Subject: Small tracked rover with an arm, 25 a year

Hello,

We coordinate field-robotics experiments for a network of university labs. We need a small electric tracked rover with a robotic arm and gripper. It will open gate latches, collect sample tubes from the ground and set out markers. We expect to build 25 a year.

The arm should hold 1 kg at least 700 mm from its shoulder and grip objects up to 70 mm wide. It must reach the ground ahead of the rover and on both sides. The rover should travel at 0.8 m/s, work on 20° slopes, cross 80 mm ledges and run for two hours of mixed work per charge. It will be out in rain and mud, but never submerged.

Two people load it into a van, so it may weigh 50 kg at most. The base, without the arm's overhang, must stay within 750 mm long and 760 mm wide to pass our doors.

Some labs will swap the arm for their own instruments. These stand on four M12 screws on a 160 mm square and take 24 V and CAN, so the deck must offer the same.

One push by a bystander must stop all motion. The rover must then stay put on the slope, and the arm must not sag.

Cost matters, but this is a mid-priced research machine and reliability comes first. A small sheet-metal and machining shop will make it. There is no money for moulds or dies, and one fitter assembles each rover, so the battery and fuses should be easy to reach.

Regards,
Field experiments coordinator

The designer's answer:

## What the slope, the ledge and the 1 kg ask for

I budget 41 kg, so the loaded rover weighs 42 × 9.81 = 412 N.

- **Slope:** 412 × sin 20° = 141 N, plus about 40 N of rolling resistance.
- **Turning on the spot:** with 457 mm of track on the ground and friction of 0.6, the moment is 0.6 × 412 × 0.457 / 4 = 28 N m. Over 582 mm between tracks that is 48 N per track.
- **Shoulder:** the jaws are 774 mm from it with the arm straight. The payload gives 9.81 × 0.774 = 7.6 N m. The arm's own estimated masses add about 10 N m, so 18 N m in all. I rate the joint at 25 N m.
- **Elbow:** about 7 N m, rated at 11 N m.
- **Slew on the slope:** 18 × sin 20° = 6 N m.

## Choices that set the layout

| Question | Chosen | Rejected, and why |
|---|---|---|
| Front of the track | Sprocket raised to 137 mm | A low 80 mm wheel has its axle at 55 mm, so an 80 mm ledge meets the belt above the axle |
| Sprocket support | Own shaft in two bearings | On the gearhead's shaft, 256 N of peak belt pull at 121 mm puts 31 N m of bending into the gearhead |
| Shoulder gear | Strain wave, 100:1 | On a 50 mm worm wheel, 25 N m is 1,000 N at the teeth, and worm losses ask for a larger motor |
| Elbow drive | Servo at the elbow | A belt from the base saves only 0.33 × 9.81 × 0.345 = 1.1 N m at the shoulder and needs pulleys through that joint |
| Lowest arm angle | 25° below level | Stopped at level, the elbow is 558 mm up. Forearm and fingers reach 440 mm, so they end 118 mm short of the ground |

The arm has slew, shoulder, elbow and wrist roll. I leave out wrist pitch and build the palm 20° up from the forearm. This saves a joint at the end of the arm, but the approach angle then follows from the hand's position.

## Tracks that hang outside a thin hull

Each 80 mm belt runs over a twelve-tooth sprocket, a knee roller, three road wheels, a rear idler and a top roller. The knee roller stands where the belt reaches the ground and carries the nose in a stop. The wheels are unsprung.

A 200 W gearmotor with a 24:1 gearhead gives 10 N m continuously and 20 N m at peak. On the 156 mm pitch diameter that is 128 N per track, 256 N for both, against 181 N on the slope. At 125 rpm the rover does π × 0.156 × 125 / 60 = 1.0 m/s.

The drive shaft is 20 mm in two 6004 bearings, 24 mm apart. At peak pull the outer one carries 256 × 78 / 24 = 832 N, before belt pretension.

Half the rover's weight acts 121 mm outside each hull wall, a moment of 206 × 0.121 = 25 N m. A 3 mm wall would flex under it. The track frames therefore stand on the drive housing and two spacers, and M8 screws run through the wall into two 28 mm ties across the hull.

The idler moves 9 mm each way. Two jack screws, one at each end of its axle, set it square.

## A deck that takes the arm or an instrument

The four M12 screws pass through the pedestal, deck and roof into two aluminium beams under the roof. Bulkheads carry the beams down to the hull, so the 2 mm shell needn't carry the arm. A sealed socket beside the pedestal supplies 24 V and CAN.

## Joints that hold when power goes

| Axis | Needed | Drive gives | Holds by |
|---|---|---|---|
| Slew | 6 N m | 8 N m | 20 N m brake |
| Shoulder | 18 N m | 25 N m | 0.5 N m brake × 100 |
| Elbow | 7 N m | 11 N m | Self-locking worm |
| Wrist roll | 10 N × 24 mm = 0.24 N m | 2 N m | Gear friction only |
| Gripper | 1 kg held | 32 N per jaw | Gear friction only |

The slew spindle runs in two 6810 bearings. At the shoulder, the reducer's output bearing carries one side of the arm and a 6807 the other. The upper arm is a 35 mm square tube with 4 mm walls, stressed below 10 MPa at 25 N m.

Two geared fingers with shallow V jaws open to 80 mm. Their servo's 2.4 N m is doubled by an 18:36 gear pair. After losses that leaves 4.5 N m, or 2.25 N m per finger at 69 mm.

## Power, stop and cables

The bought 25.6 V, 20 Ah battery holds 512 Wh. It stands under the tail, where it balances the motors. A latching stop button opens a two-pole contactor that feeds the tracks and the arm, and the brakes close. If a full battery refuses braking current, a resistor takes up to 30² / 3.3 = 273 W for a short time and 150 W continuously, against about 141 W of slope power at 1 m/s.

Motors, reducer, bearings, servo drives, computer and radio are also bought. Conduits cross the slew and shoulder in loose loops, locked in fittings at both ends. The gripper's cable has two turns of slack round the roll axis.

## What 25 a year allows

| Pieces | Material | Process and what it asks |
|---|---|---|
| Hull, bulkheads, battery tray | 5052-H32, 3 and 2 mm | Laser, bend, weld; straight bends |
| Shell | 5052-H32, 2 mm | Laser, bend, powder coat; flat facets instead of curves |
| Inner track plates | 6061-T6, 6 mm | Laser, then spigot and seal seat in one set-up |
| Housings, turret, wrist, palm, fingers | 6061-T6 | Milled or turned; inside corners with a cutter's radius |
| Elbow fork | 7075-T6 | Milled and broached |
| Axles and stubs | Stainless 303 | Turned |
| Drive, elbow and rotor shafts | 42CrMo4 | Turned; key seats or flats milled |
| Track wheels | Acetal | Turned from rod |
| Finger gears, pinion | C45 | Hobbed |
| Roof gutters | PA12 | Printed in one watertight piece |
| Battery strap | Phenolic laminate | Sawn; insulates beside the poles |

## Building it and getting back in

The fitter mounts drives and track frames on the welded hull, then electronics, shell, tracks, pedestal and arm. The battery and tail follow, and the arm's plug goes in last. For service, nine M4 screws free the tail. Two M5 screws and the leads at its poles then hold the battery. The fuses on the rear tray are then in reach. The precharge fuse is on the front tray, which is harder to get at.

## Check against the brief

- **Size: met.** 651 mm long with the idler fully back, 685 mm wide over the screw heads.
- **Mass, 50 kg: to be tested.** The budget is 41 kg; the first rover must be weighed. It has no lifting handles, which is a weak point for loading it into a van. Two handles a side must be added to the track frames, within the 760 mm width; their fixings have to be worked out for the rover's full weight.
- **1 kg at 700 mm: met,** at 774 mm.
- **70 mm objects: met.** The jaws open to 80 mm at the tips and to 72 mm at their inner pads.
- **Ground ahead and at the sides: met.** With the shoulder at −25° the elbow is 409 mm up and the jaws reach 428 mm from it. The slew turns 170° either way from straight right (right and left here are as seen from in front of the rover), so a 20° gap remains straight out to the left; the ground on either side of that gap is in reach. The controller must keep the hand off the shell.
- **0.8 m/s: met,** at 1.0 m/s on the level.
- **20° slope: drive and holding met;** the brakes hold 256 N against 141 N. Turning uphill asks about 91 + 48 = 139 N of one track, which is above its continuous 128 N and within its 256 N peak, so such turns must be short. **Stability to be tested.** I estimate forward tipping at 34° with the load held ahead. Going downhill in that pose, a retarding force of about 412 × cos 20° × tan 34° = 261 N lifts the tail. The brakes give 256 N and rolling resistance adds about 40 N, so a full stop can lift it, and the motors could brake with 512 N at their peak. The controller must therefore limit their braking, and hold the speed to 0.3 m/s while the hand is beyond the nose.
- **80 mm ledge: to be tested.** The sprocket's height suits it.
- **Two hours: to be tested.** 80 % of the battery allows 205 W on average.
- **Rain and mud: to be tested.** There are seals, gutters under the roof vents, a filter mat in the nose and four belly drains.
- **Payload interface: met.** M12 on 160 mm, 24 V and CAN.
- **One-push stop: met** for tracks, slew, shoulder and elbow. **Roll and gripper to be tested;** they have no brake, so a held object might slip. The gripper needs a servo that locks without power, by a brake or a self-locking gear, yet can be opened by hand to free a caught finger. The wrist box is nearly full and may have to grow for it; any extra mass must be added to the shoulder's 18 N m and the elbow's 7 N m. There is one button, on the left rear corner, so a bystander at the right front has to walk round to it. A second latching button, in series with the first, must go on the right front corner, where the fan may have to make room.
- **25 a year without moulds or dies: met** for the parts made in the shop. The rubber track is bought, and must be a stock one, since a special one would need a mould.
- **One fitter, easy access: met** for the battery and all fuses but the precharge one. The rear tray is full, so that one must move to the bulkhead just above it, clear of the leads and in reach with the tail off, and its lead from the motor controller must be as thick as the controller's supply lead.
- **Cost: not costed.** The strain wave reducer and the many milled arm parts are the likely places to save.

The model that follows doesn't yet have the handles, the locking gripper servo, the second stop button or the moved fuse. Please don't release it for building until all four are in.

design.py (build123d, millimetres) builds the pieces and their assembly, and ends with product, the parts list, where each made piece names the folder of its shop programs. Its other words: bodies: what moves as one, the first standing still; joins: how the copies of a body hold; joints: a tree, each at 0 in the pose drawn; couples: gears, screws, belts and cables; cables: drawn only; order: each copy with the way it comes from, and how far; show: about six seconds of the product at work; yearly: how many are made in a year; spec: the ratings, loads, sizes and flows of such a product; drives: what moves each axis; tools: tool points with their payload; unit: two parts of one bought reducer or screw. Part 1 of 5:

FILE: design.py
"""Tracked rover with a four-axis arm and a two-finger gripper. X runs across it, Y from nose to tail, Z up."""

import math
from collections import defaultdict
from contextlib import contextmanager
from functools import cache

from build123d import *


# ---- Hull
HULL_X, HULL_Y, HULL_BOTTOM, HULL_TOP = 170, 280, 54, 179
HULL_T, HULL_BEND, HULL_CHAMFER, POST_W = 3, 4, 21, 18
PANEL_PROUD, PANEL_TOP, RECESS_Z = 2, 146, 162
FLOOR = HULL_BOTTOM + HULL_T
LIP_TOP, RIM_OPENING = 215, 270
BULKHEAD_Y, BULKHEAD_SCREW = 67.5, (84, 295)
BEAM_L, BEAM_W, BEAM_H = 240, 25, 20
BATTERY_L, BATTERY_W, BATTERY_H, BATTERY_Y, STRAP_W = 280, 90, 180, 210, 30  # under the tail, where it balances the motors
STRAP_T, POLE_D, POLE_H, BOOT_H, BOOT_BORE = 10, 20, 8, 18, 11
DRAIN_D, DRAIN_AT = 5, (100, 215)
TRAY_Z, TRAY_X, FRONT_TRAY_Y = HULL_BOTTOM + 12, 145, (-206, -76)
SHELF_Z, SHELF_X, SHELF_END, SHELF_FLANGE = 220, 170, 157, 26  # the rear tray
WINDOW_X, WINDOW_Z = 120, (250, 305)  # the cables' way through the bulkheads

# ---- Shell
SHEET_T, SHEET_BEND, SEAM = 2, 2, 0.15
SHELL_X, SHELL_Y, ROOF_Z = 240, 292, 345
BAND_Z, SEAM_Z, CREASE_Z, SIDE_TOP, LEDGE_Z = 180, 200, 233, 306, 313
NOSE_X, SIDE_Y, BAND_END_X = 222, 271, 236
LEDGE_X, ROOF_X, STEP_X, FLANGE_X = 233, 197, 210, 231
FRONT, REAR = -1, 1
KNEE_Z = {FRONT: 305, REAR: 295}
ROOF_Y = {FRONT: 203, REAR: 160}
SIDE_TOP_Y = {FRONT: 181, REAR: 163}
STEP_Y = {FRONT: 160, REAR: 118}
LAP = 22  # the corners' flanges under nose, tail and sides
NOSE_VENTS, NOSE_VENT_PITCH, NOSE_VENT_W, NOSE_VENT_RUN = 20, 15.5, 5, (29, 65)
CORNER_VENTS, CORNER_VENT_PITCH, CORNER_VENT_L, CORNER_VENT_W = 4, 15, 36, 5
ROOF_VENTS, ROOF_VENT_PITCH, ROOF_VENT_X, ROOF_VENT_L, ROOF_VENT_W = 7, 12.5, 64, 34, 4
ROOF_VENT_Y = {FRONT: -160, REAR: 125}
BAFFLE_X, BAFFLE_Y, BAFFLE_DROP, BAFFLE_GAP, BAFFLE_WALL, BAFFLE_SCREW = 186, (-48, 24), 30, 8, 2, (172, 16)
HOSE_X, HOSE_D, HOSE_BORE, SPIGOT_L = 179, 11, 8, 16  # the gutters' drains
VENT_MAT = (304, 46, 3)  # behind the nose's vents
PANEL_HOLE = 22  # IEC 60947-5-1 size 22 for button, isolator, sockets and antenna
FAN, FAN_H, FAN_PITCH = 50, 15, 40

# ---- Track units, the left one the mirror of the right; places are (y, z)
TRACK_W, BELT_T, LUG_H, PITCHES = 80, 7, 8, 35
BELT_GAP, GUIDE_PLAY, GUIDE_W = 2, 0.75, 9  # the belt runs between its plates, and its guide lugs keep it off them
CORD_DEPTH = 3  # from the belt's inside; there its pitch is the sprocket's, 40.8
SPROCKET, SPROCKET_D, TEETH, TOOTH_W, TOOTH_H = (-243, 137), 150, 12, 8, 6
WHEEL_W, WHEEL_DISH, ROAD_WHEEL_D, IDLER_D = 44, 3, 72, 80
BELT_FLOOR = LUG_H + BELT_T
ROAD_WHEELS = [(-146 + 133.5 * k, BELT_FLOOR + ROAD_WHEEL_D / 2) for k in range(3)]
IDLER, TOP_ROLLER = (254, BELT_FLOOR + IDLER_D / 2), (22, 190)
KNEE_ROLLER_D, KNEE_NECK = 40, 14  # the guide lugs pass round its stub's neck
KNEE_ROLLER = (-203, BELT_FLOOR + KNEE_ROLLER_D / 2)  # where the belt comes down to the ground; it carries the nose in a stop
INNER_PLATE_X, INNER_PLATE_T, OUTER_PLATE_T = 243, 6, 3
INNER_FACE = INNER_PLATE_X + INNER_PLATE_T
PLATE_GAP = TRACK_W + 2 * BELT_GAP
TRACK_X, OUTER_PLATE_X = INNER_FACE + PLATE_GAP / 2, INNER_FACE + PLATE_GAP
AXLE_D, AXLE_SHOULDER, FOOT_D, FOOT_T = 12, 16, 25, 4  # axles and sleeves stand on the plates with a wide foot
AXLE_DRAW = 0.5  # an axle ends so far short of the outer plate, so that its screw clamps sleeve, inner rings and spacer
END_FLOAT = 0.2  # of a wheel on its bearings, or of a roller on its stub
WHEEL_START = TRACK_X - WHEEL_W / 2
BEARING_START, BEARING_END = WHEEL_START + WHEEL_DISH, WHEEL_START + WHEEL_W - WHEEL_DISH
PLATE_POST, JACK_POST = (-80, 54), (188, IDLER[1])
HULL_SPACERS, TIE_D = [(-42, 100), (146, 100)], 28  # each in line with a tie across the hull
CHEVRON_Y, CHEVRON_Z, CHEVRON_FIRST, CHEVRON_PITCH = -104, 150, 20, 23.5
DRIVE_L, DRIVE_D, DRIVE_PCD, DRIVE_PILOT = INNER_PLATE_X - HULL_X, 66, 52, 40  # size 60 gearhead face
DRIVE_BEARINGS, DRIVE_SHAFT_D, MOTOR_SHAFT_D, SEAL_D = (37, 61), 20, 14, 35
PLATE_SPIGOT = 2  # of the inner plate, in the drive housing's bearing bore
BRACKET_W, BRACKET_T, BRACKET_BOLT = 40, 14, (12, -30)  # the top roller's
IDLER_TRAVEL = (-9, 9)  # the belt's path changes 1.86 times as much: 17 slack to fit it, and 17 (1.2 %) to take up
SLIDE_L, SLIDE_W, SLIDE_T, JACK_SEAT, JACK_L, LUG_X, LUG_BOLT = 20, 24, 14, 3, 45, (-32, -20), 12  # the inner jack
JACK_POST_W, JACK_POST_H, OUTER_JACK_X, OUTER_JACK_L = 12, 20, OUTER_PLATE_X - 14, 40  # the outer jack
BLOCK_NOSE, BLOCK_BOSS, NOTCH_W, NOTCH_DEPTH = 45, 4, 11, 2.6  # the idler block that it pushes

# ---- Deck, pedestal and turret
ARM_Y, BOLT_SQUARE = 4, 160
DECK_T, DECK_X, DECK_Y, DECK_HOLE = 5, 186, (-120, 58), (111, -106)
PEDESTAL, PEDESTAL_T, PEDESTAL_GAP, PEDESTAL_R = 200, 10, 20, 20
LOWER_Z = ROOF_Z + DECK_T
UPPER_Z = LOWER_Z + PEDESTAL_T + PEDESTAL_GAP
TURRET_Z = UPPER_Z + PEDESTAL_T
GLAND_AT, TURRET_LEAD = (-30, 82), (-39, 0)  # behind the turret
SOCKET_AT, SOCKET_D, SOCKET_H, PLUG_D, PLUG_H = (-135, 38), 30, 22, 34, 51  # beside the pedestal, in reach of a hand
TURRET_D, TURRET_H, TURRET_BORE, TURRET_FLANGE, TURRET_FLANGE_T, TURRET_FLOOR = 113, 74, 96, 130, 8, 6
SLEW_SERVO_D, SLEW_SERVO_H, SLEW_PILOT = 58, 48, 2
RIB_H, RIB_BLEND, RIB_BAY = 4, 10.2, 57
CAP_PCD, NECK_D, CAP_CONE, CAP_H, CAP_BELOW = 105, 86, 9, 19, 7
DRAW = 0.3  # the spindle ends so far short of its bearings, which the retainer then clamps
SLEW_BEARINGS = (-8, 9)  # heights above the cap's seat
RING_Z, RING_T, BASE_T, STOP_R = 20, 3, 7, 37

# ---- Shoulder, about the J2 axis
BLOCK_W, BLOCK_H, BLOCK_R = 70, 66, 5
HOUSING_IN, SHIELD_IN, BAND_Y, BAND_DEPTH = 24, 53, -42, 0.4
NEAR, FAR = -1, 1
COVER_IN, COVER_OUT = {NEAR: -56, FAR: 62}, {NEAR: -73, FAR: 80}
J2_Z = TURRET_Z + TURRET_H + RING_Z + RING_T + BASE_T + BLOCK_H / 2
EAR, EAR_T = [(-1, BLOCK_H / 2, 8.2), (-24, 60, 3), (-64, 36, 4), (-62, 22, 4), (-BLOCK_W / 2, 18, 8.2)], 6
REDUCER_D, REDUCER_FACE, REDUCER_L, REDUCER_PCD, OUTPUT_D, HUB_PCD = 62, 30, 20, 56, 44, 24
STATOR_D, STATOR_Y, SLEEVE_D, ROTOR_SHAFT_D, BRAKE_Y = 50, (34.5, 51.5), 56, 10, (-71, -62)
HUB_D, HUB_W, HUB_BORE, RING_PILOT, RING_W = 58, 40, 16, 37, 1.5
GUARD_T, GUARD_Y, GUARD_NOTCH = 3, (-23, 51), -5

# ---- Upper arm, along X from the J2 axis
SHOULDER_ANGLE, UPPER_ARM, ARM_OFFSET = 31.5, 345, 31
SHOULDER_RANGE = (-25, 150)  # from level; the fingers reach the ground from -21 down
ARM_W, ARM_WALL, RECESS_W, RECESS_DEPTH = 35, 4, 13, 2
TUBE_START, TUBE_END, TONGUE_L, TONGUE_W = 88, UPPER_ARM - 52, 36, 26.8
RECESS_RIB, UNDER_RECESS = (272, 282), (205, 7, 1)  # from and to; from, width and depth
FORK_GAP, FORK_DEPTH, ARM_CABLE_X = 24.5, 38, 86
CONDUIT_D, FITTING_THREAD, FITTING_STUD, FITTING_L, FITTING_SOCKET = 9, 10, 6, 20, 14  # the conduits' fittings on the arm, M10 x 1
HUB_FITTING_AT, HUB_FITTING_SLANT, HUB_FITTING_SINK, HUB_PASSAGE = (80, 42), 45, 17, (8, 16)  # the passage's diameter and depth

# ---- Forearm, along X from the J3 axis
ELBOW_BEND, FOREARM_OFFSET = 84, 10
CHEEK_IN, CHEEK_OUT, ELBOW_BEARING_Y, ELBOW_SHAFT_D, ELBOW_KEY = 33, 38, 27, 14, (5, 40)
ELBOW_X, ELBOW_BOTTOM, ELBOW_TOP, SOCKET_END, CLAMP_GAP = (46, 125), -14, 29, 131, 0.5
ELBOW_MOUNT = (42, 58, 20)  # the worm servo's mounting block: from, to, half width
FOREARM_D, FOREARM_WALL, FOREARM_X = 32, 2, (98, 272)
FOREARM_PINS = (112, 262)  # they clock the tube in the elbow and the plug in the tube
ELBOW_CABLE_D, ELBOW_CABLE_Z, ELBOW_CABLE_DIVE, GROMMET_W = 5, 33, 75.5, 9  # the cable dives at 45 degrees into the tube
BUNG_L, BUNG_WEB, BUNG_SKIRT, BUNG_HOLE_Z = 10, 4, 2.5, 6.5
ELBOW_DRAIN, ELBOW_DRAIN_W, WEEP_D = (91, 94.5), 6.5, 3

# ---- Wrist, along X on the tube's axis, and gripper
WRIST_W, WRIST_H, WRIST_WALL, LID_T = 68, 40, 5, 3
COLLAR_X, BOX_END, BOX_BACK, BOX_DROP = (277, 303), 347, 8, 26
ROLL_BEARINGS, ROLL_SERVO_D, ROLL_SERVO_FACE, PLUG_END, PLUG_SPIGOT = (278, 292), 22, 288, 296, 22
ROLL_STOP_R, ROLL_LUG_W, ROLL_LUG_R = 22.5, 5, 24
ROLL_CLAMP_X, ROLL_CLAMP_W, ROLL_CLAMP_L, ROLL_CLAMP_T, ROLL_CLAMP_PITCH, ROLL_CLAMP_GAP = 311.5, 12, 23, 8, 14, 0.3
PALM_AT, PALM_PITCH = (362, 0, -2), 20
MODULE, GEAR_TEETH, PINION_TEETH, GEAR_Z = 1, 36, 18, (-10, -4)
PIVOT_Y, PIVOT_D, BUSH_D = MODULE * GEAR_TEETH / 2, 8, 10
FINGER_T, LINK_T, LINK_W, PAD_T = 12, 3, 8, 2
LINK_ANGLE, LINK_RADIUS, LINK_END, PINION_ANGLE = -7.5, 13, (42, 19), 210
FINGER_EDGE, TIP_RECESS, TIP_RECESS_W, TIP_RECESS_DEPTH = 0.8, ((65, 0), (72, -2.5)), 4.5, 0.8
JAW_AT, JAW_FLANKS, JAW_L, PAD_L = (69, -7), (182, -28), 12, 9  # a shallow V, square to work of 48
PALM_Z, PALM_FLOOR, PALM_BACK, BRIDGE_Z, PIVOT_FOOT = (-14, -3), -10.5, -38, 8.5, 1.5

# ---- Standard parts
PITCH = {2: 0.4, 2.5: 0.45, 3: 0.5, 4: 0.7, 5: 0.8, 6: 1, 8: 1.25, 10: 1, 12: 1.75, 16: 1.5}
FINE_THREADS = (10, 16)  # for conduit fittings, EN 60423
CLEARANCE = {2: 2.4, 2.5: 2.9, 3: 3.4, 4: 4.5, 5: 5.5, 6: 6.6, 8: 9, 12: 13.5}
CAP_HEAD = {2: (3.8, 1.5), 2.5: (4.5, 2), 3: (5.5, 2.5), 4: (7, 3), 5: (8.5, 4), 6: (10, 5), 8: (13, 6), 12: (18, 10)}  # head, key
BUTTON_HEAD = {2.5: (4.7, 1.5), 3: (5.7, 2), 4: (7.6, 2.5), 5: (9.5, 3), 6: (10.5, 4), 8: (14, 5)}
HEX_HEAD = {6: (10, 4), 8: (13, 5.3)}  # across flats, height
DOWEL_D, DOWEL_L = 3, 10
CLINCH = {3: (4.2, 6.3, 1.5), 4: (5.4, 7.9, 2), 5: (6.4, 8.7, 2)}  # hole, body, height
STANDOFF_D = {3: 4.2, 4: 7.1}
BEARINGS = {"686": (6, 13, 5), "688": (8, 16, 5), "6900": (10, 22, 6), "6001": (12, 28, 8), "6004": (20, 42, 12),
            "6706": (30, 37, 4), "6807": (35, 47, 7), "6810": (50, 65, 7)}
KEYWAY = {5: (3, 2.3), 6: (3.5, 2.8)}  # DIN 6885: depth in the shaft, in the hub
LEAD_IN, PLAY, PILOT_PLAY, FLOAT = 0.5, 0.1, 0.02, 0.5  # FLOAT: each way, of a bearing that doesn't locate its shaft
PRESS, JOURNAL, PLASTIC_PRESS = 0.02, 0.01, 0.09  # bearings: N7 in metal, k5 or g6 on a shaft, and in acetal enough for 30 K of warming
SMALL_PRESS = 0.007  # k5 on a shaft of 8
X, Y, Z = Vector(1, 0, 0), Vector(0, 1, 0), Vector(0, 0, 1)
SIDES = (1, -1)


# ======== Outlines

def polar(radius, degrees, about=(0, 0)):
    return about[0] + radius * math.cos(math.radians(degrees)), about[1] + radius * math.sin(math.radians(degrees))


def outline(*corners):
    """A face through corners (u, v) or (u, v, radius)."""
    points, runs = [Vector(c[0], c[1]) for c in corners], []
    for k, corner in enumerate(corners):
        here = points[k]
        back, on = (points[k - 1] - here).normalized(), (points[(k + 1) % len(points)] - here).normalized()
        radius, half = corner[2] if len(corner) > 2 else 0, math.radians(back.get_angle(on)) / 2
        middle = here + (back + on).normalized() * (radius / math.sin(half) - radius) if radius else None
        runs.append((here + back * radius / math.tan(half), middle, here + on * radius / math.tan(half)))
    return joined(runs)


def joined(arcs):
    """A face from arcs (start, middle, end), with a line from each to the next."""
    edges = []
    for (start, middle, end), following in zip(arcs, arcs[1:] + arcs[:1]):
        if middle is not None:
            edges.append(Edge.make_three_point_arc(start, middle, end))
        if (following[0] - end).length > 1e-6:
            edges.append(Edge.make_line(end, following[0]))
    return Face(Wire(edges))


def mirrored(*corners):
    """Corners of one half, followed by their images across u = 0."""
    return [*corners, *((-c[0], *c[1:]) for c in reversed(corners))]


def rect(u0, u1, v0, v1, radius=0):
    return outline((u0, v0, radius), (u1, v0, radius), (u1, v1, radius), (u0, v1, radius))


def square(width, height, radius=0):
    return rect(-width / 2, width / 2, -height / 2, height / 2, radius)


def disc(d, at=(0, 0)):
    return Face(Wire.make_circle(d / 2, Plane((at[0], at[1], 0))))


def wraps(circles):
    """For circles (u, v, radius), anticlockwise: the angles between which a taut band lies on each."""
    leave = [math.degrees(math.atan2(b[1] - a[1], b[0] - a[0]) - math.acos((a[2] - b[2]) / math.dist(a[:2], b[:2])))
             for a, b in zip(circles, circles[1:] + circles[:1])]
    return [(start, start + (end - start) % 360) for start, end in zip(leave[-1:] + leave[:-1], leave)]


def band(*circles, grow=0):
    return joined([tuple(Vector(polar(c[2] + grow, angle, c)) for angle in (start, (start + end) / 2, end))
                   for c, (start, end) in zip(circles, wraps(circles))])


def oblong(start, end, width):
    return band((*start, width / 2), (*end, width / 2))


def hexagon(across):
    return outline(*(polar(across / math.sqrt(3), 60 * k) for k in range(6)))


def merged(first, *others, less=()):
    shape = first.fuse(*others) if others else first
    return (shape.cut(*less) if less else shape).clean().faces()[0]


def blended(face, radius):
    """The face with a radius in each sharp corner."""
    sharp = [v for v in face.vertices() if len(ways := [e.tangent_at(e.param_at_point(Vector(v))) for e in face.edges() if e.distance_to(v) < 1e-6]) == 2
             and ways[0].cross(ways[1]).length > 0.01]
    return face.fillet_2d(radius, sharp)


def gear_outline(teeth):
    """Involute teeth of 20 degrees with 0.08 of backlash; one stands on +u."""
    pitch_r, pressure = MODULE * teeth / 2, math.radians(20)
    base, root, tip = pitch_r * math.cos(pressure), pitch_r - 1.25 * MODULE, pitch_r + MODULE

    def half(radius):
        angle = math.acos(min(base / radius, 1))
        return math.degrees((math.pi * MODULE / 2 - 0.08) / (2 * pitch_r) + math.tan(pressure) - pressure - math.tan(angle) + angle)

    low = max(base, root)
    return joined([tuple(Vector(polar(r, 360 * k / teeth + way * half(r))) if r else None for r in radii) for k in range(teeth)
                   for way, radii in ((-1, (root, 0, root)), (-1, (low, (low + tip) / 2, tip)), (1, (tip, (low + tip) / 2, low)), (1, (root, 0, root)))])


# ======== Places: a Location whose Z points out of the work, as a screw comes out

def facing(way, *points):
    return [Location(Plane(Vector(point), z_dir=way)) for point in points]


def ring(pcd, count, start=0):
    return [polar(pcd / 2, start + 360 * k / count) for k in range(count)]


def four(u, v, about=(0, 0)):
    return [(about[0] + i * u, about[1] + j * v) for i in SIDES for j in SIDES]


def on_x(x, points, way=1):
    return facing(X * way, *((x, u, v) for u, v in points))


def on_y(y, points, way=1):
    return facing(Y * way, *((u, y, v) for u, v in points))


def on_z(z, points, way=1):
    return facing(Z * way, *((u, v, z) for u, v in points))


def sunk(places, depth):
    return [place * Pos(0, 0, -depth) for place in places]


def behind(places, depth):
    """The same places on the far face of a wall."""
    return [place * Pos(0, 0, -depth) * Rot(180, 0, 0) for place in places]


def within(frame, places):
    return [frame * place for place in places]


def reflected(places):
    """The places' images across X = 0."""
    return [facing(Vector(-p.z_dir.X, p.z_dir.Y, p.z_dir.Z), (-p.origin.X, p.origin.Y, p.origin.Z))[0] for p in map(Plane, places)]


ORIGIN = [(0, 0)]


# ======== Features: each works on the part that is being built

def prism(faces, start, end, axis="z", mode=Mode.ADD):
    """Extrudes outlines from start to end along an axis; they are drawn in (y, z), (x, z) or (x, y)."""
    plane, way = {"x": (Plane.YZ, X), "y": (Plane.XZ, Y), "z": (Plane.XY, Z)}[axis]
    for face in faces if isinstance(faces, list) else [faces]:
        extrude(Pos(way * start) * (plane * face), amount=abs(end - start), dir=way if end > start else -way, mode=mode)


def pocket(faces, start, end, axis="z"):
    prism(faces, start, end, axis, Mode.SUBTRACT)


def stamped(places, face, depth, mode=Mode.SUBTRACT):
    """Cuts, or adds, one outline at each place, from there inward."""
    with Locations(*places):
        add(Solid.extrude(face, (0, 0, -depth)), mode=mode)


def turned(*profile, axis="z"):
    """Revolves a section given as (diameter, position along the axis)."""
    face = outline(*((d / 2, along) for d, along in profile))
    plane, about = {"x": (Plane.YX, Axis.X), "y": (Plane.XY, Axis.Y), "z": (Plane.XZ, Axis.Z)}[axis]
    revolve(plane * face, about)


def shaft_profile(*steps):
    """A solid shaft's section from steps (diameter, from, to), with a lead-in at both ends."""
    points = [point for d, start, end in steps for point in ((d, start), (d, end))]
    (d0, z0), (d1, z1) = points[0], points[-1]
    return [(0, z0), (d0 - 2 * LEAD_IN, z0), (d0, z0 + LEAD_IN), *points[1:-1], (d1, z1 - LEAD_IN), (d1 - 2 * LEAD_IN, z1), (0, z1)]


def bored(places, *steps):
    """Cuts a round hole at each place; its section is (diameter, depth)."""
    section = outline((0, -steps[0][1]), *((d / 2, -depth) for d, depth in steps), (0, -steps[-1][1]))
    with Locations(*places):
        add(Solid.revolve(Plane.XZ * section, 360, Axis.Z), mode=Mode.SUBTRACT)


def hole(places, d, depth):
    bored(places, (d, 0), (d, depth))


def seat(places, d, depth):
    bored(places, (d + 2 * LEAD_IN, 0), (d, LEAD_IN), (d, depth))


def clear(places, thread, depth):
    hole(places, CLEARANCE[thread], depth)


def tapped(places, thread, depth, through=False):
    core = thread - PITCH[thread]
    bored(places, (thread, 0), (thread, depth), *(() if through else ((core, depth), (core, depth + 2 * PITCH[thread]))))


def countersunk(places, thread, depth):
    head, d = 2.24 * thread, CLEARANCE[thread]
    bored(places, (head, 0), (d, (head - d) / 2), (d, depth))


def counterbored(places, thread, sink, depth):
    head = CAP_HEAD[thread][0] + 0.5
    bored(places, (head, 0), (head, sink), (CLEARANCE[thread], sink), (CLEARANCE[thread], depth))


def keyed_bore(d, key):
    """A bore with its DIN 6885 keyway toward +u."""
    return merged(disc(d), rect(0, d / 2 + KEYWAY[key][1], -key / 2, key / 2))


def key_seat(d, key, middle, length):
    """A DIN 6885 seat toward +X in a shaft along Z."""
    pocket(oblong((0, middle - (length - key) / 2), (0, middle + (length - key) / 2), key), d / 2 - KEYWAY[key][0], d, "x")


def flatted(d, across):
    return merged(disc(d), less=[rect(across - d / 2, d, -d, d)])


# ======== Sheet metal

def flat(normal, point):
    """A plane as (outward normal, distance from the origin)."""
    normal = Vector(normal).normalized()
    return normal, normal.dot(Vector(point))


def through(a, b, c):
    normal = (Vector(b) - Vector(a)).cross(Vector(c) - Vector(a))
    return flat(normal if normal.dot(Vector(a) - Z * CREASE_Z) > 0 else -normal, a)


def inset(plane, depth=SHEET_T):
    return plane[0], plane[1] - depth


def butt(face, other):
    """Where a facet on one plane ends so that it meets the other's edge in an open seam."""
    cos = face[0].dot(other[0])
    return inset(other, SHEET_T * (1 - cos) + SEAM * math.sqrt(1 - cos * cos))


def meet(p, q, r):
    return (q[0].cross(r[0]) * p[1] + r[0].cross(p[0]) * q[1] + p[0].cross(q[0]) * r[1]) / p[0].dot(q[0].cross(r[0]))


def facet(face, *borders):
    """The corners of the facet on a plane, bounded in turn by other planes."""
    return [meet(face, a, b) for a, b in zip(borders, borders[1:] + borders[:1])]


def image(points):
    return [Vector(-p.X, p.Y, p.Z) for p in map(Vector, points)]


def both_halves(points):
    return [*map(Vector, points), *image(points)[::-1]]


def clipped(points, normal, limit):
    kept = []
    for a, b in zip(points, points[1:] + points[:1]):
        da, db = normal.dot(a) - limit, normal.dot(b) - limit
        kept += [a] * (da <= 0) + ([a + (b - a) * (da / (da - db))] if da * db < 0 else [])
    return kept


class Sheet:
    """A bent sheet: a base facet with its outward normal, and flanges (parent, corners) that each share an edge with an earlier facet.
    The corners lie on the sheet's outside, as if the bends were sharp."""

    def __init__(self, normal, base, *flanges, thickness=SHEET_T, radius=SHEET_BEND, relief=0):
        self.thickness, self.radius, self.relief = thickness, radius, relief
        self.normals, self.bends = [Vector(normal).normalized()], []
        self.facets = [[Vector(p) for p in points] for points in (base, *(points for _, points in flanges))]
        for child, (parent, _) in enumerate(flanges, 1):
            normal, points = self.normals[parent], self.facets[child]
            a, b = (p for p in points if abs(normal.dot(p - self.facets[parent][0])) < 1e-4)
            along = (b - a).normalized()
            out, away = (self.across(self.facets[k], a, along) * way for k, way in ((parent, -1), (child, 1)))
            angle = math.atan2(away.dot(normal), away.dot(out))
            outside = radius + thickness * (angle < 0)
            self.normals.append(normal * math.cos(angle) - out * math.sin(angle))
            self.bends.append(dict(parent=parent, child=child, at=a, along=along, out=out, away=away, angle=angle,
                                   outside=outside, setback=outside * math.tan(abs(angle) / 2)))
        for bend in self.bends:
            for k, way in ((bend["parent"], bend["out"]), (bend["child"], -bend["away"])):
                self.facets[k] = clipped(self.facets[k], way, way.dot(bend["at"]) - bend["setback"])
        for bend in self.bends:
            spans = [[bend["along"].dot(p - bend["at"]) for p in self.facets[k] if abs(way.dot(p - bend["at"]) + bend["setback"]) < 1e-4]
                     for k, way in ((bend["parent"], bend["out"]), (bend["child"], -bend["away"]))]
            bend["span"] = max(map(min, spans)) + relief, min(map(max, spans)) - relief

    @staticmethod
    def across(points, at, along):
        way = sum(points, Vector()) / len(points) - at
        return (way - along * way.dot(along)).normalized()

    def fold(self):
        """Adds the facets and the bends between them to the part."""
        solids = [Solid.extrude(Face(Wire.make_polygon(points)), normal * -self.thickness) for points, normal in zip(self.facets, self.normals)]
        for bend in self.bends:
            normal, way = self.normals[bend["parent"]], math.copysign(1, bend["angle"])
            a, b = (bend["at"] + bend["along"] * s - bend["out"] * bend["setback"] for s in bend["span"])
            edge = Face(Wire.make_polygon([a, b, b - normal * self.thickness, a - normal * self.thickness]))
            solids.append(Solid.revolve(edge, math.degrees(abs(bend["angle"])), Axis(a + normal * way * bend["outside"], bend["out"].cross(normal) * way)))
        add(solids[0].fuse(*solids[1:], tol=1e-4))


def strip(section, start, end, axis, normal, base=0, **sizes):
    """A sheet with parallel bends: its outside runs through the section's corners, drawn as for prism(). normal is the base's."""
    point = {"x": lambda w, u, v: (w, u, v), "y": lambda w, u, v: (u, w, v)}[axis]
    facets = [[point(start, *a), point(end, *a), point(end, *b), point(start, *b)] for a, b in zip(section, section[1:])]
    order = [base, *range(base + 1, len(facets)), *range(base - 1, -1, -1)]
    return Sheet(normal, facets[base], *((order.index(k - 1 if k > base else k + 1), facets[k]) for k in order[1:]), **sizes)


# ======== Hull

HULL_SIZES = dict(thickness=HULL_T, radius=HULL_BEND)
HULL_OUTLINE = mirrored((HULL_Y, HULL_TOP), (HULL_Y, HULL_BOTTOM + HULL_CHAMFER), (HULL_Y - HULL_CHAMFER, HULL_BOTTOM))
POST_HOLES = on_y(-HULL_Y, [(HULL_X - POST_W + 4, z) for z in (151, 165)], -1)  # the upper one is in the left post only
DRIVE_SCREWS = ring(DRIVE_PCD, 4, 45)
AT_SPROCKET = [(SPROCKET[0] + u, SPROCKET[1] + v) for u, v in DRIVE_SCREWS]
FRONT_TRAY_FEET = four(TRAY_X - 10, (FRONT_TRAY_Y[1] - FRONT_TRAY_Y[0]) / 2 - 10, (0, sum(FRONT_TRAY_Y) / 2))
SHELF_SCREWS = [(x, SHELF_Z - 15) for x in (-135, -45, 45, 135)]
HOSES = [(side * HOSE_X, y) for y in ROOF_VENT_Y.values() for side in SIDES]
BAND_SCREWS = on_y(-SHELL_Y, [(x, 191) for x in (-212, -144, 0, 144, 212)], -1)
NOSE_SCREWS = on_y(-SHELL_Y, [(x, 207) for x in (-212, -140, 0, 140, 212)], -1)
HALF_TURN = Rot(0, 0, 180)
RIM_SCREWS = [*BAND_SCREWS, *NOSE_SCREWS, *within(HALF_TURN, BAND_SCREWS + NOSE_SCREWS)]
SKIRT_SCREW = on_x(SHELL_X, [(258, 191)])
BEAM_Z = ROOF_Z - SHEET_T - BEAM_H / 2
BEAM_SCREWS = [(x, BEAM_Z) for x in (-105, -45, 45, 105)]
BATTERY_Z, BATTERY_ROOM, POLE = FLOOR + SHEET_T, 2, (110, -30)
POLES = [(side * POLE[0], POLE[1]) for side in SIDES]
STRAP_PAD, STRAP_Z = 3, BATTERY_Z + BATTERY_H + 2  # the foam pads are squeezed by a third
STRAP_X = BATTERY_L / 2 + 24
STRAP_SCREWS = [(side * (STRAP_X - 8), 0) for side in SIDES]


def hull_side_sheet():
    corners = [Vector(HULL_X, y, z) for y, z in HULL_OUTLINE]
    flanges = []
    for k, (a, b) in enumerate(zip(corners, corners[1:])):
        mitre = (b - a).normalized() * 3.2
        a, b = a + mitre * (k > 0), b - mitre * (k < 4)
        flanges.append((0, [a, b, b - X * POST_W, a - X * POST_W]))
    return Sheet(X, corners, *flanges, **HULL_SIZES)


def hull_side():
    hull_side_sheet().fold()
    hole(on_x(HULL_X, [SPROCKET]), DRIVE_PILOT + 0.2, HULL_T)
    clear(on_x(HULL_X, AT_SPROCKET), 5, HULL_T)
    clear(on_x(HULL_X, HULL_SPACERS), 8, HULL_T)
    hole(POST_HOLES[:1], 3, HULL_T)


def make_hull_side_right():
    with BuildPart() as side:
        hull_side()
    return side.part


def make_hull_side_left():
    with BuildPart() as side:
        hull_side()
        hole(POST_HOLES[1:], 3, HULL_T)
        hole(reflected(RESISTOR_FEET), CLINCH[4][0], HULL_T)  # it is the braking resistor's heat sink
    return mirror(side.part, Plane.YZ)


def belly_sheet():
    panel, recess = HULL_Y + PANEL_PROUD, HULL_Y - HULL_T
    section = mirrored((recess, HULL_TOP), (recess, RECESS_Z), (panel, PANEL_TOP), (panel, HULL_BOTTOM + HULL_CHAMFER + PANEL_PROUD), (HULL_Y - HULL_CHAMFER, HULL_BOTTOM))
    return strip(section, POST_W - HULL_X, HULL_X - POST_W, "x", -Z, base=4, **HULL_SIZES)


def make_belly():
    with BuildPart() as belly:
        belly_sheet().fold()
        hole(on_z(FLOOR, FRONT_TRAY_FEET), STANDOFF_D[4], HULL_T)
        hole(on_z(FLOOR, four(*DRAIN_AT)), DRAIN_D, HULL_T)
    return belly.part


def rim_sheet():
    x, y, lip_x, lip_y = SHELL_X - SHEET_T, SHELL_Y - SHEET_T, NOSE_X - 2, SIDE_Y - 4
    corners = [Vector(u, v, HULL_TOP) for u, v in mirrored((lip_x, -y), (x, -lip_y), (x, lip_y), (lip_x, y))]
    rise = Z * (LIP_TOP - HULL_TOP)
    lips = [(0, [a, b, b + rise * high, a + rise * high]) for a, b, high in
            ((corners[1], corners[2], 0.65), (corners[5], corners[6], 0.65), (corners[3], corners[4], 1), (corners[7], corners[0], 1))]
    return Sheet(-Z, corners, *lips)


def make_hull_rim():
    with BuildPart() as rim:
        rim_sheet().fold()
        pocket(square(2 * (HULL_X - HULL_T), 2 * RIM_OPENING, 10), HULL_TOP, HULL_TOP + SHEET_T)
        hole(sunk(RIM_SCREWS + SKIRT_SCREW + reflected(SKIRT_SCREW), SHEET_T), CLINCH[4][0], SHEET_T)
        hole(on_z(HULL_TOP + SHEET_T, HOSES), HOSE_D + 0.5, SHEET_T)
    return rim.part


def bulkhead_sheet():
    """It carries the deck beam down to the hull, and its wings hold the shell's sides."""
    wall, x, top = HULL_X - HULL_T, SHELL_X - SHEET_T, ROOF_Z - SHEET_T
    wing = (BULKHEAD_SCREW[1] - 22, BULKHEAD_SCREW[1] + 8)
    web = mirrored((wall - 6, FLOOR), (wall, FLOOR + 6), (wall, LIP_TOP), (x - 20, wing[0]), (x, wing[0]), (x, wing[1]), (ROOF_X, wing[1]), (ROOF_X - 25, top))
    flange = [(x, y, z) for y, z in ((BULKHEAD_Y, wing[0]), (BULKHEAD_Y, wing[1]), (BULKHEAD_SCREW[0] + 9, wing[1]), (BULKHEAD_SCREW[0] + 9, wing[0]))]
    low = [(u, BULKHEAD_Y - HULL_T, v) for u, v in web]
    flange = [(u, y - HULL_T * (y == BULKHEAD_Y), v) for u, y, v in flange]
    return Sheet(-Y, low, (0, flange), (0, image(flange)), **HULL_SIZES)


BULKHEAD_NUTS = on_x(SHELL_X - SHEET_T, [BULKHEAD_SCREW])
BULKHEAD_NUTS += reflected(BULKHEAD_NUTS)


def make_bulkhead():
    with BuildPart() as bulkhead:
        bulkhead_sheet().fold()
        windows = [rect(-WINDOW_X, WINDOW_X, *WINDOW_Z, 12), *(rect(*sorted((12 * side, 135 * side)), 95, 190, 12) for side in SIDES)]
        pocket(windows, BULKHEAD_Y - HULL_T, BULKHEAD_Y, "y")
        clear(on_y(BULKHEAD_Y, BEAM_SCREWS), 6, HULL_T)
        hole(on_y(BULKHEAD_Y, SHELF_SCREWS), CLINCH[5][0], HULL_T)
        hole(BULKHEAD_NUTS, CLINCH[4][0], HULL_T)
    return bulkhead.part


def make_deck_beam():
    with BuildPart() as beam:
        Box(BEAM_L, BEAM_W, BEAM_H)
        tapped(on_z(BEAM_H / 2, [(side * BOLT_SQUARE / 2, 0) for side in SIDES]), 12, BEAM_H, through=True)
        tapped(on_y(-BEAM_W / 2, [(x, 0) for x, _ in BEAM_SCREWS], -1), 6, 15)
    return beam.part


def make_cross_tie():
    """It joins the left spacer to the right one, so that the hull's walls carry the track frames in shear only."""
    half = HULL_X - HULL_T
    with BuildPart() as tie:
        prism(disc(TIE_D), -half, half, "x")
        tapped(on_x(half, ORIGIN) + on_x(-half, ORIGIN, -1), 8, 29)
    return tie.part


def battery_tray_sheet():
    x, y = (size / 2 + BATTERY_ROOM + SHEET_T for size in (BATTERY_L, BATTERY_W))
    half, top = STRAP_W / 2 + 10, STRAP_Z - FLOOR - SHEET_T
    lips = [(0, [(u, side * y, v) for u, v in mirrored((x - 30, 0), (x - 30, 30))]) for side in SIDES]
    posts = [(0, [(side * x, u, v) for u, v in mirrored((half, 0), (half, top))]) for side in SIDES]
    ears = [(k, [(side * v, u, top) for u, v in mirrored((half, x), (half, STRAP_X))]) for k, side in enumerate(SIDES, 3)]
    return Sheet(-Z, [(u, v, 0) for u, v in mirrored((x, -y), (x, y))], *lips, *posts, *ears)


def make_battery_tray():
    """Its lips hold the battery's foot, and its posts take the strap."""
    with BuildPart() as tray:
        battery_tray_sheet().fold()
        pocket(square(BATTERY_L - 50, BATTERY_W - 40, 10), 0, SHEET_T)
        hole(on_z(STRAP_Z - FLOOR, STRAP_SCREWS), CLINCH[5][0], SHEET_T)
    return tray.part


def make_battery_strap():
    """An insulating bar, since it lies beside the poles. With the tail off, its two screws free the battery."""
    with BuildPart() as strap:
        prism(square(2 * STRAP_X, STRAP_W), 0, STRAP_T)
        clear(on_z(STRAP_T, STRAP_SCREWS), 5, STRAP_T)
    return strap.part


# Bought units on the trays: length, width, height, middle.
FRONT_UNITS = {"Motor controller": (120, 84, 32, (-55, -138)), "Contactor": (64, 44, 52, (62, -165)), "Radio": (120, 40, 22, (68, -104)),
               "Precharge fuse": (60, 20, 22, (-29, -193))}
REAR_UNITS = {"Computer": (120, 80, 44, (108, 116)), "Fuse holder": (70, 28, 26, (-133, 141)), "Board fuse": (60, 20, 22, (-133, 113)), "Charge fuse": (60, 20, 22, (-133, 89))}
UNIT_FOOT = 3
BOARD_L, BOARD_W, BOARD_R, BOARD_T, BOARD_AT, BOARD_LIFT = 130, 80, 3, 1.6, (-24, 116), 10
BOARD_HOLES = four(BOARD_L / 2 - 5, BOARD_W / 2 - 5)
BOARD_PLUGS = {"supply": (-46, 30), "contactor": (-26, 30), "arm": (16, 30), "slew": (36, 30),
               **{name: (14.5 * k - 47, -32) for k, name in enumerate(("computer", "radio", "fan", "stop", "coil", "watchdog", "precharge"))}}
BOARD_FEET = [(BOARD_AT[0] + u, BOARD_AT[1] + v) for u, v in BOARD_HOLES]


def unit_feet(length, width, middle=(0, 0)):
    return four(length / 2 - 6, width / 2 - 6, middle) if width > 50 else [(middle[0] + side * (length / 2 - 6), middle[1]) for side in SIDES]


def unit_nuts(top, units):
    return on_z(top, [foot for length, width, _, middle in units.values() for foot in unit_feet(length, width, middle)])


RESISTOR, RESISTOR_PLACE = (110, 52, 26), Location(Plane((HULL_T - HULL_X, ARM_Y, 144), Y, X))  # between the bulkheads, away from battery and boards
RESISTOR_FEET = within(RESISTOR_PLACE, on_z(0, unit_feet(*RESISTOR[:2])))


def make_front_tray():
    with BuildPart() as plate:
        prism(rect(-TRAY_X, TRAY_X, *FRONT_TRAY_Y, 6), 0, SHEET_T)
        clear(on_z(SHEET_T, FRONT_TRAY_FEET), 4, SHEET_T)
        hole(unit_nuts(SHEET_T, FRONT_UNITS), CLINCH[4][0], SHEET_T)
    return plate.part


SHELF_Y = ARM_Y + BULKHEAD_Y


def rear_tray_sheet():
    return strip([(SHELF_END, SHEET_T), (SHELF_Y, SHEET_T), (SHELF_Y, -SHELF_FLANGE)], -SHELF_X, SHELF_X, "x", Z)


def make_rear_tray():
    with BuildPart() as plate:
        rear_tray_sheet().fold()
        clear(on_y(SHELF_Y + SHEET_T, [(x, z - SHELF_Z) for x, z in SHELF_SCREWS]), 5, SHEET_T)
        hole(unit_nuts(SHEET_T, REAR_UNITS), CLINCH[4][0], SHEET_T)
        hole(on_z(SHEET_T, BOARD_FEET), STANDOFF_D[3], SHEET_T)
    return plate.part


def make_power_board():
    """Fused branches, the 12 V rail, the precharge and the contactor's driver."""
    with BuildPart() as board:
        prism(square(BOARD_L, BOARD_W, BOARD_R), 0, BOARD_T)
        hole(on_z(BOARD_T, BOARD_HOLES), 3.2, BOARD_T)
    return board.part


# ======== Shell: the planes of its right half, for the front and the rear end

def at_x(x):
    return flat(X, X * x)


def at_z(z):
    return flat(Z, Z * z)


SIDE, ROOF, LEDGE = at_x(SHELL_X), at_z(ROOF_Z), at_z(LEDGE_Z)
BEVEL = through((SHELL_X, 0, SIDE_TOP), (SHELL_X, 1, SIDE_TOP), (LEDGE_X, 0, LEDGE_Z))
ROOF_FLANGE = inset(LEDGE, -SHEET_T)
STEP = through((ROOF_X, 0, ROOF_Z), (ROOF_X, 1, ROOF_Z), (STEP_X, 0, LEDGE_Z + SHEET_T))
ENDS = (FRONT, REAR)
WALL = {e: flat(Y * e, Y * e * SHELL_Y) for e in ENDS}
SLOPE = {e: through((0, e * SHELL_Y, KNEE_Z[e]), (1, e * SHELL_Y, KNEE_Z[e]), (0, e * ROOF_Y[e], ROOF_Z)) for e in ENDS}
UPRIGHT = {e: through((NOSE_X, e * SHELL_Y, 0), (NOSE_X, e * SHELL_Y, 1), (SHELL_X, e * SIDE_Y, 0)) for e in ENDS}
CORNER = {e: through((NOSE_X, e * SHELL_Y, CREASE_Z), (SHELL_X, e * SIDE_Y, CREASE_Z), (SHELL_X, e * SIDE_TOP_Y[e], SIDE_TOP)) for e in ENDS}
GUSSET = {e: through(meet(CORNER[e], ROOF, SLOPE[e]), (ROOF_X, e * STEP_Y[e], ROOF_Z), meet(CORNER[e], STEP, ROOF_FLANGE)) for e in ENDS}
MIDDLE = at_x(0)


def under_edge(end, face, along, below):
    """A place on a wall or side, so far along the corner's slanted edge from its foot, and so far from that edge."""
    foot = meet(face, CORNER[end], at_z(CREASE_Z))
    up = (meet(face, CORNER[end], at_z(SIDE_TOP)) - foot).normalized()
    inward = face[0].cross(up)
    return facing(face[0], foot + up * along + inward * math.copysign(below, -inward.Z))[0]


def laps(end):
    """The screws through wall and side into a corner's flanges."""
    wall, side = ((meet(face, CORNER[end], at_z(top)) - meet(face, CORNER[end], at_z(CREASE_Z))).length for face, top in ((WALL[end], KNEE_Z[end]), (SIDE, SIDE_TOP)))
    return [under_edge(end, WALL[end], s, 11.5) for s in (4, wall - 4)], [under_edge(end, SIDE, s, 12) for s in (4, side / 2, side - 4)]


WALL_LAPS, SIDE_LAPS = ({e: laps(e)[k] for e in ENDS} for k in (0, 1))
SIDE_SCREWS = [*SIDE_LAPS[FRONT], *SIDE_LAPS[REAR], *SKIRT_SCREW, *on_x(SHELL_X, [(ARM_Y + e * BULKHEAD_SCREW[0], BULKHEAD_SCREW[1]) for e in ENDS])]
LEDGE_SCREWS = on_z(LEDGE_Z + SHEET_T, [(221, y) for y in (-140, -8, 124)])
DECK_SCREWS = four(168, 74, (0, -30))
BOLTS = four(BOLT_SQUARE / 2, BOLT_SQUARE / 2)
BAFFLE_SCREWS = [(side * BAFFLE_SCREW[0], BAFFLE_SCREW[1]) for side in SIDES]
BAFFLE_PLACES = [Pos(0, ROOF_VENT_Y[FRONT], ROOF_Z), Pos(0, ROOF_VENT_Y[REAR], ROOF_Z) * HALF_TURN]
SLOPE_FRAME = {e: Location(Plane((0, e * SHELL_Y, KNEE_Z[e]), X * -e, SLOPE[e][0])) for e in ENDS}
CORNER_FRAME = Location(Plane(((NOSE_X + SHELL_X) / 2, -(SHELL_Y + SIDE_Y) / 2, CREASE_Z), (SHELL_X - NOSE_X, SHELL_Y - SIDE_Y, 0), CORNER[FRONT][0]))
CORNER_SCREWS = [(1, 12), (18, 27), (46, 78), (-43, 87), (-19, 103)]
CORNER_VENT_FIRST, CORNER_VENT_SHIFT, FAN_AT = (7, 36), -7.5, (0, 63)

# All that has power leads stands on fixed panels: button and isolator on the left rear corner, where a wall can't press them,
# and the charge socket in the left side. The tail carries only the antenna.
LEFT_REAR_FRAME = Location(Plane((-(NOSE_X + SHELL_X) / 2, (SHELL_Y + SIDE_Y) / 2, CREASE_Z), (NOSE_X - SHELL_X, SIDE_Y - SHELL_Y, 0), *image([CORNER[REAR][0]])))
STOP, ISOLATOR = LEFT_REAR_FRAME * Pos(22, 92), LEFT_REAR_FRAME * Pos(4, 46)
CHARGER, ANTENNA = Location(Plane((-SHELL_X, 155, 250), -Y, -X)), SLOPE_FRAME[REAR] * Pos(70, 92)


def end_sheet(end):
    wall, slope = WALL[end], SLOPE[end]
    return Sheet(wall[0], both_halves(facet(wall, at_z(SEAM_Z), butt(wall, UPRIGHT[end]), CORNER[end], slope, MIDDLE)[:3]),
                 (0, both_halves(facet(slope, wall, butt(slope, CORNER[end]), butt(slope, ROOF), MIDDLE)[:2])))


def end_panel(end):
    end_sheet(end).fold()
    clear([*WALL_LAPS[end], *reflected(WALL_LAPS[end]), *(NOSE_SCREWS if end == FRONT else within(HALF_TURN, NOSE_SCREWS))], 4, SHEET_T)


SCORE_W, SCORE_X, SCORE_Z = 0.3, NOSE_X - 4, CREASE_Z + 2  # the fine line across the nose


def make_nose():
    with BuildPart() as nose:
        end_panel(FRONT)
        vents = [SLOPE_FRAME[FRONT] * Pos((k - (NOSE_VENTS - 1) / 2) * NOSE_VENT_PITCH, 0) for k in range(NOSE_VENTS)]
        stamped(vents, oblong(*((0, v) for v in NOSE_VENT_RUN), NOSE_VENT_W), SHEET_T)
        pocket(rect(-SHELL_Y, SCORE_W - SHELL_Y, SCORE_Z - SCORE_W / 2, SCORE_Z + SCORE_W / 2), -SCORE_X, SCORE_X, "x")
    return nose.part


def make_tail():
    """It is the hatch to battery and fuses."""
    with BuildPart() as tail:
        end_panel(REAR)
        hole([ANTENNA], PANEL_HOLE + 0.3, SHEET_T)
    return tail.part


def band_sheet():
    low, high, wall, upright = at_z(BAND_Z), at_z(SEAM_Z - 0.5), WALL[FRONT], UPRIGHT[FRONT]
    wing = facet(upright, low, at_x(BAND_END_X), high, wall)
    return Sheet(-Y, both_halves([meet(wall, upright, low), meet(wall, upright, high)]), (0, wing), (0, image(wing)))


def make_band():
    with BuildPart() as strip_:
        band_sheet().fold()
        clear(BAND_SCREWS, 4, SHEET_T)
    return strip_.part


def side_sheet():
    wall = facet(SIDE, at_z(SEAM_Z), butt(SIDE, UPRIGHT[FRONT]), CORNER[FRONT], BEVEL, CORNER[REAR], butt(SIDE, UPRIGHT[REAR]), at_z(BAND_Z), flat(Y, Y))[:6]
    skirt = [(SHELL_X, -190, BAND_Z), (SHELL_X, -210, SEAM_Z)]  # hidden by the track
    return Sheet(X, wall + skirt, (0, facet(BEVEL, SIDE, butt(BEVEL, CORNER[FRONT]), LEDGE, butt(BEVEL, CORNER[REAR]))),
                 (1, facet(LEDGE, BEVEL, inset(CORNER[FRONT]), at_x(STEP_X + 2), inset(CORNER[REAR]))))


def side_panel():
    side_sheet().fold()
    clear(SIDE_SCREWS, 4, SHEET_T)
    hole(sunk(LEDGE_SCREWS, SHEET_T), CLINCH[4][0], SHEET_T)


def make_side_right():
    with BuildPart() as side:
        side_panel()
    return side.part


def make_side_left():
    with BuildPart() as side:
        side_panel()
        hole(reflected([CHARGER]), PANEL_HOLE + 0.3, SHEET_T)
    return mirror(side.part, Plane.YZ)


def corner_sheet(end):
    face, wall, side, upright = CORNER[end], inset(WALL[end]), inset(SIDE), UPRIGHT[end]
    base = facet(face, wall, upright, side, *(butt(face, other) for other in (BEVEL, LEDGE, GUSSET[end], SLOPE[end])))
    wall_edge, side_edge = (inset(face, LAP * face[0].cross(lap[0]).length) for lap in (wall, side))
    return Sheet(face[0], base,
                 (0, facet(upright, face, butt(upright, SIDE), at_z(SEAM_Z), butt(upright, WALL[end]))),
                 (0, facet(wall, face, at_x(NOSE_X - 3), at_z(LIP_TOP + 4), wall_edge, at_z(KNEE_Z[end] - 2))),
                 (0, facet(side, face, flat(Y * end, Y * end * (SIDE_Y - 3)), side_edge, at_z(SIDE_TOP - 2))))


def corner_panel(end):
    corner_sheet(end).fold()
    hole(sunk(WALL_LAPS[end] + SIDE_LAPS[end], SHEET_T), CLINCH[4][0], SHEET_T)
    if end == FRONT:
        clear(within(CORNER_FRAME, on_z(0, CORNER_SCREWS)), 3, SHEET_T)


def make_front_corner_right():
    with BuildPart() as corner:
        corner_panel(FRONT)
        vents = [CORNER_FRAME * Pos(CORNER_VENT_FIRST[0] + k * CORNER_VENT_SHIFT, CORNER_VENT_FIRST[1] + k * CORNER_VENT_PITCH) for k in range(CORNER_VENTS)]
        stamped(vents, oblong((-CORNER_VENT_L / 2, 0), (CORNER_VENT_L / 2, 0), CORNER_VENT_W), SHEET_T)
    return corner.part


def make_front_corner_left():
    with BuildPart() as corner:
        corner_panel(FRONT)
    return mirror(corner.part, Plane.YZ)


def make_rear_corner_right():
    with BuildPart() as corner:
        corner_panel(REAR)
    return corner.part


def make_rear_corner_left():
    with BuildPart() as corner:
        corner_panel(REAR)
        hole(reflected([STOP, ISOLATOR]), PANEL_HOLE + 0.3, SHEET_T)
    return mirror(corner.part, Plane.YZ)


FAN_SCREWS = [polar(FAN_PITCH / math.sqrt(2), 90 * k, FAN_AT) for k in range(4)]


def make_corner_plate():
    """Behind each front corner: it carries the fan on the right and the satellite receiver on the left."""
    with BuildPart() as plate:
        prism(outline((-7, 6, 3), (7, 6, 3), (25, 24.5, 5), (55, 80, 4), (-19, 110, 4), (-51, 88, 4)), 0, SHEET_T)
        hole(on_z(SHEET_T, CORNER_SCREWS + FAN_SCREWS), CLINCH[3][0], SHEET_T)
        hole(on_z(SHEET_T, [FAN_AT]), FAN - 6, SHEET_T)
    return plate.part


def roof_sheet():
    top = facet(ROOF, butt(ROOF, SLOPE[FRONT]), GUSSET[FRONT], STEP, GUSSET[REAR], butt(ROOF, SLOPE[REAR]), MIDDLE)[:4]
    step = facet(STEP, ROOF, butt(STEP, GUSSET[FRONT]), ROOF_FLANGE, butt(STEP, GUSSET[REAR]))
    flange = facet(ROOF_FLANGE, STEP, inset(CORNER[FRONT]), at_x(FLANGE_X), inset(CORNER[REAR]))
    gussets = [facet(GUSSET[e], ROOF, butt(GUSSET[e], STEP), butt(GUSSET[e], CORNER[e])) for e in ENDS]
    return Sheet(Z, both_halves(top), (0, step), (0, image(step)), (1, flange), (2, image(flange)), *((0, g) for g in gussets + [image(g) for g in gussets]), relief=1)


def make_roof():
    with BuildPart() as roof:
        roof_sheet().fold()
        clear(LEDGE_SCREWS + reflected(LEDGE_SCREWS), 4, SHEET_T)
        vents = [Pos(side * (ROOF_VENT_X + k * ROOF_VENT_PITCH), ROOF_VENT_Y[e], ROOF_Z) for e in ENDS for side in SIDES for k in range(ROOF_VENTS)]
        stamped(vents, oblong((0, -ROOF_VENT_L / 2), (0, ROOF_VENT_L / 2), ROOF_VENT_W), SHEET_T)
        clear([place * screw for place in BAFFLE_PLACES for screw in on_z(0, BAFFLE_SCREWS)], 3, SHEET_T)
        clear(within(Pos(0, ARM_Y), on_z(ROOF_Z, BOLTS)), 12, SHEET_T)
        hole(on_z(ROOF_Z, DECK_SCREWS), CLINCH[5][0], SHEET_T)
        hole(on_z(ROOF_Z, [SOCKET_AT]), PANEL_HOLE + 0.3, SHEET_T)
    return roof.part


def make_drip_baffle():
    """A closed gutter under the roof's vents and its seam with nose or tail, which lies toward -Y."""
    (outer, inner), wall, lip, floor = BAFFLE_Y, BAFFLE_WALL, -BAFFLE_GAP, -BAFFLE_DROP
    section = outline((outer, lip), (outer, lip - 6, 3), (-6, floor, 3), (6, floor, 3), (inner, lip - 10, 3), (inner, lip))
    hollow = outline((outer + wall, 0), (outer + wall, lip - 4.6, 1), (-5.3, floor + wall, 1), (5.3, floor + wall, 1), (inner - wall, lip - 9.1, 1), (inner - wall, 0))
    plan = lambda less: outline(*mirrored((BAFFLE_X - 14 - less / 2, outer + less), (BAFFLE_X - less, outer + 14 + less / 2), (BAFFLE_X - less, inner - less)))
    spigots = [(side * HOSE_X, 0) for side in SIDES]
    with BuildPart() as baffle:
        prism(section, -BAFFLE_X, BAFFLE_X, "x")
        prism(plan(0), floor, 0, mode=Mode.INTERSECT)
        with BuildPart(mode=Mode.SUBTRACT):
            prism(hollow, -BAFFLE_X, BAFFLE_X, "x")
            prism(plan(wall), floor, 0, mode=Mode.INTERSECT)
        prism([disc(9, at) for at in BAFFLE_SCREWS], lip - 12, -SHEET_T)
        hole(on_z(-SHEET_T, BAFFLE_SCREWS), 4, 6)  # for heat-set inserts
        prism([disc(HOSE_BORE + 0.6, at) for at in spigots], floor - SPIGOT_L, floor)
        hole(on_z(floor + wall, spigots), HOSE_BORE - 2.5, SPIGOT_L + wall)
    return baffle.part


# ======== Track units. Plates are drawn in (y, z); round pieces lie along Z, which points away from the hull

BELT_PATH = ((*SPROCKET, SPROCKET_D / 2), (*KNEE_ROLLER, KNEE_ROLLER_D / 2), (*IDLER, IDLER_D / 2), (*TOP_ROLLER, IDLER_D / 2))
AXLES = [*ROAD_WHEELS, IDLER]
BRACKET_BOLTS = [(side * BRACKET_BOLT[0], BRACKET_BOLT[1]) for side in SIDES]
LUG_BOLTS = [(sum(LUG_X) / 2, side * LUG_BOLT) for side in SIDES]
IDLER_SLOT = [(IDLER[0] + travel, IDLER[1]) for travel in IDLER_TRAVEL]
DRIVE_SHAFT_END = WHEEL_START + WHEEL_W - HULL_X - 0.5
DRIVE_SHAFT_START, COUPLING_START = 22.5, 5
MOTOR_KEY, COUPLING_KEY, SPROCKET_KEY = (13, 14), (30, 12), (TRACK_X - HULL_X, 32)  # middle, length


def belt_stations(count, phase=0):
    """Evenly pitched places on the belt's inside, with Z outward and Y across the belt; the first is at a tooth of the sprocket."""
    runs, turns = [], wraps(BELT_PATH)
    for k, (circle, (start, end)) in enumerate(zip(BELT_PATH, turns)):
        following = BELT_PATH[(k + 1) % len(BELT_PATH)]
        a, b = polar(circle[2], end, circle), polar(following[2], end, following)
        runs += [(math.radians(end - start) * (circle[2] + CORD_DEPTH), circle, start, end), (math.dist(a, b), a, b, end)]
    total, places = sum(run[0] for run in runs), []
    for n in range(count):
        s = (runs[0][0] * (180 - turns[0][0] % 360) / (turns[0][1] - turns[0][0]) + total * (n + phase) / count) % total
        for k, (length, a, b, c) in enumerate(runs):
            if s <= length:
                angle = c if k % 2 else b + (c - b) * s / length
                at = Vector(a) + (Vector(b) - Vector(a)) * s / length if k % 2 else polar(a[2], angle, a)
                places.append(Location(Plane(at, polar(1, angle + 90), polar(1, angle))))
                break
            s -= length
    return places


def tapered(length, width, top_length, top_width, height, root, waist=0):
    """A lug that stands on Z = 0 and goes on root deep into its base; waist is a share of its width."""
    plan = lambda u, v: outline(*mirrored((u / 2, -v / 2), *[(u / 2 - waist * v, 0)] * (waist > 0), (u / 2, v / 2)))
    faces = [Pos(0, 0, z) * plan(u, v) for u, v, z in ((length, width, -root), (length, width, 0), (top_length, top_width, height))]
    return Solid.make_loft([face.outer_wire() for face in faces], ruled=True)


def make_track():
    """Bought: an endless corded rubber belt with staggered, waisted lugs, two rows of guide lugs and the sprocket's windows."""
    row, guide = TRACK_W / 4 + 2.5, (WHEEL_W + GUIDE_W) / 2 + GUIDE_PLAY
    with BuildPart() as track:
        prism(band(*BELT_PATH, grow=BELT_T), -TRACK_W / 2, TRACK_W / 2)
        pocket(band(*BELT_PATH), -TRACK_W / 2, TRACK_W / 2)
        with Locations(*(place * Pos(0, side * row, BELT_T) for side in SIDES for place in belt_stations(PITCHES, 0.5 + side * 0.2))):
            add(tapered(21, 34.8, 12, 26, LUG_H, 3, 0.08))
        with Locations(*(place * Pos(0, side * guide, 0.5) * Rot(180, 0, 0) for side in SIDES for place in belt_stations(PITCHES, 0.5))):
            add(tapered(15, GUIDE_W, 7, 6, 12, 1))
        pocket(rect(SPROCKET[0], IDLER[0] + IDLER_D, -LUG_H, 0), -TRACK_W / 2, TRACK_W / 2)  # the ground flattens the lugs
        stamped(sunk(belt_stations(PITCHES), -BELT_T - 1), square(14, TOOTH_W + 1), BELT_T + 3)
    return track.part
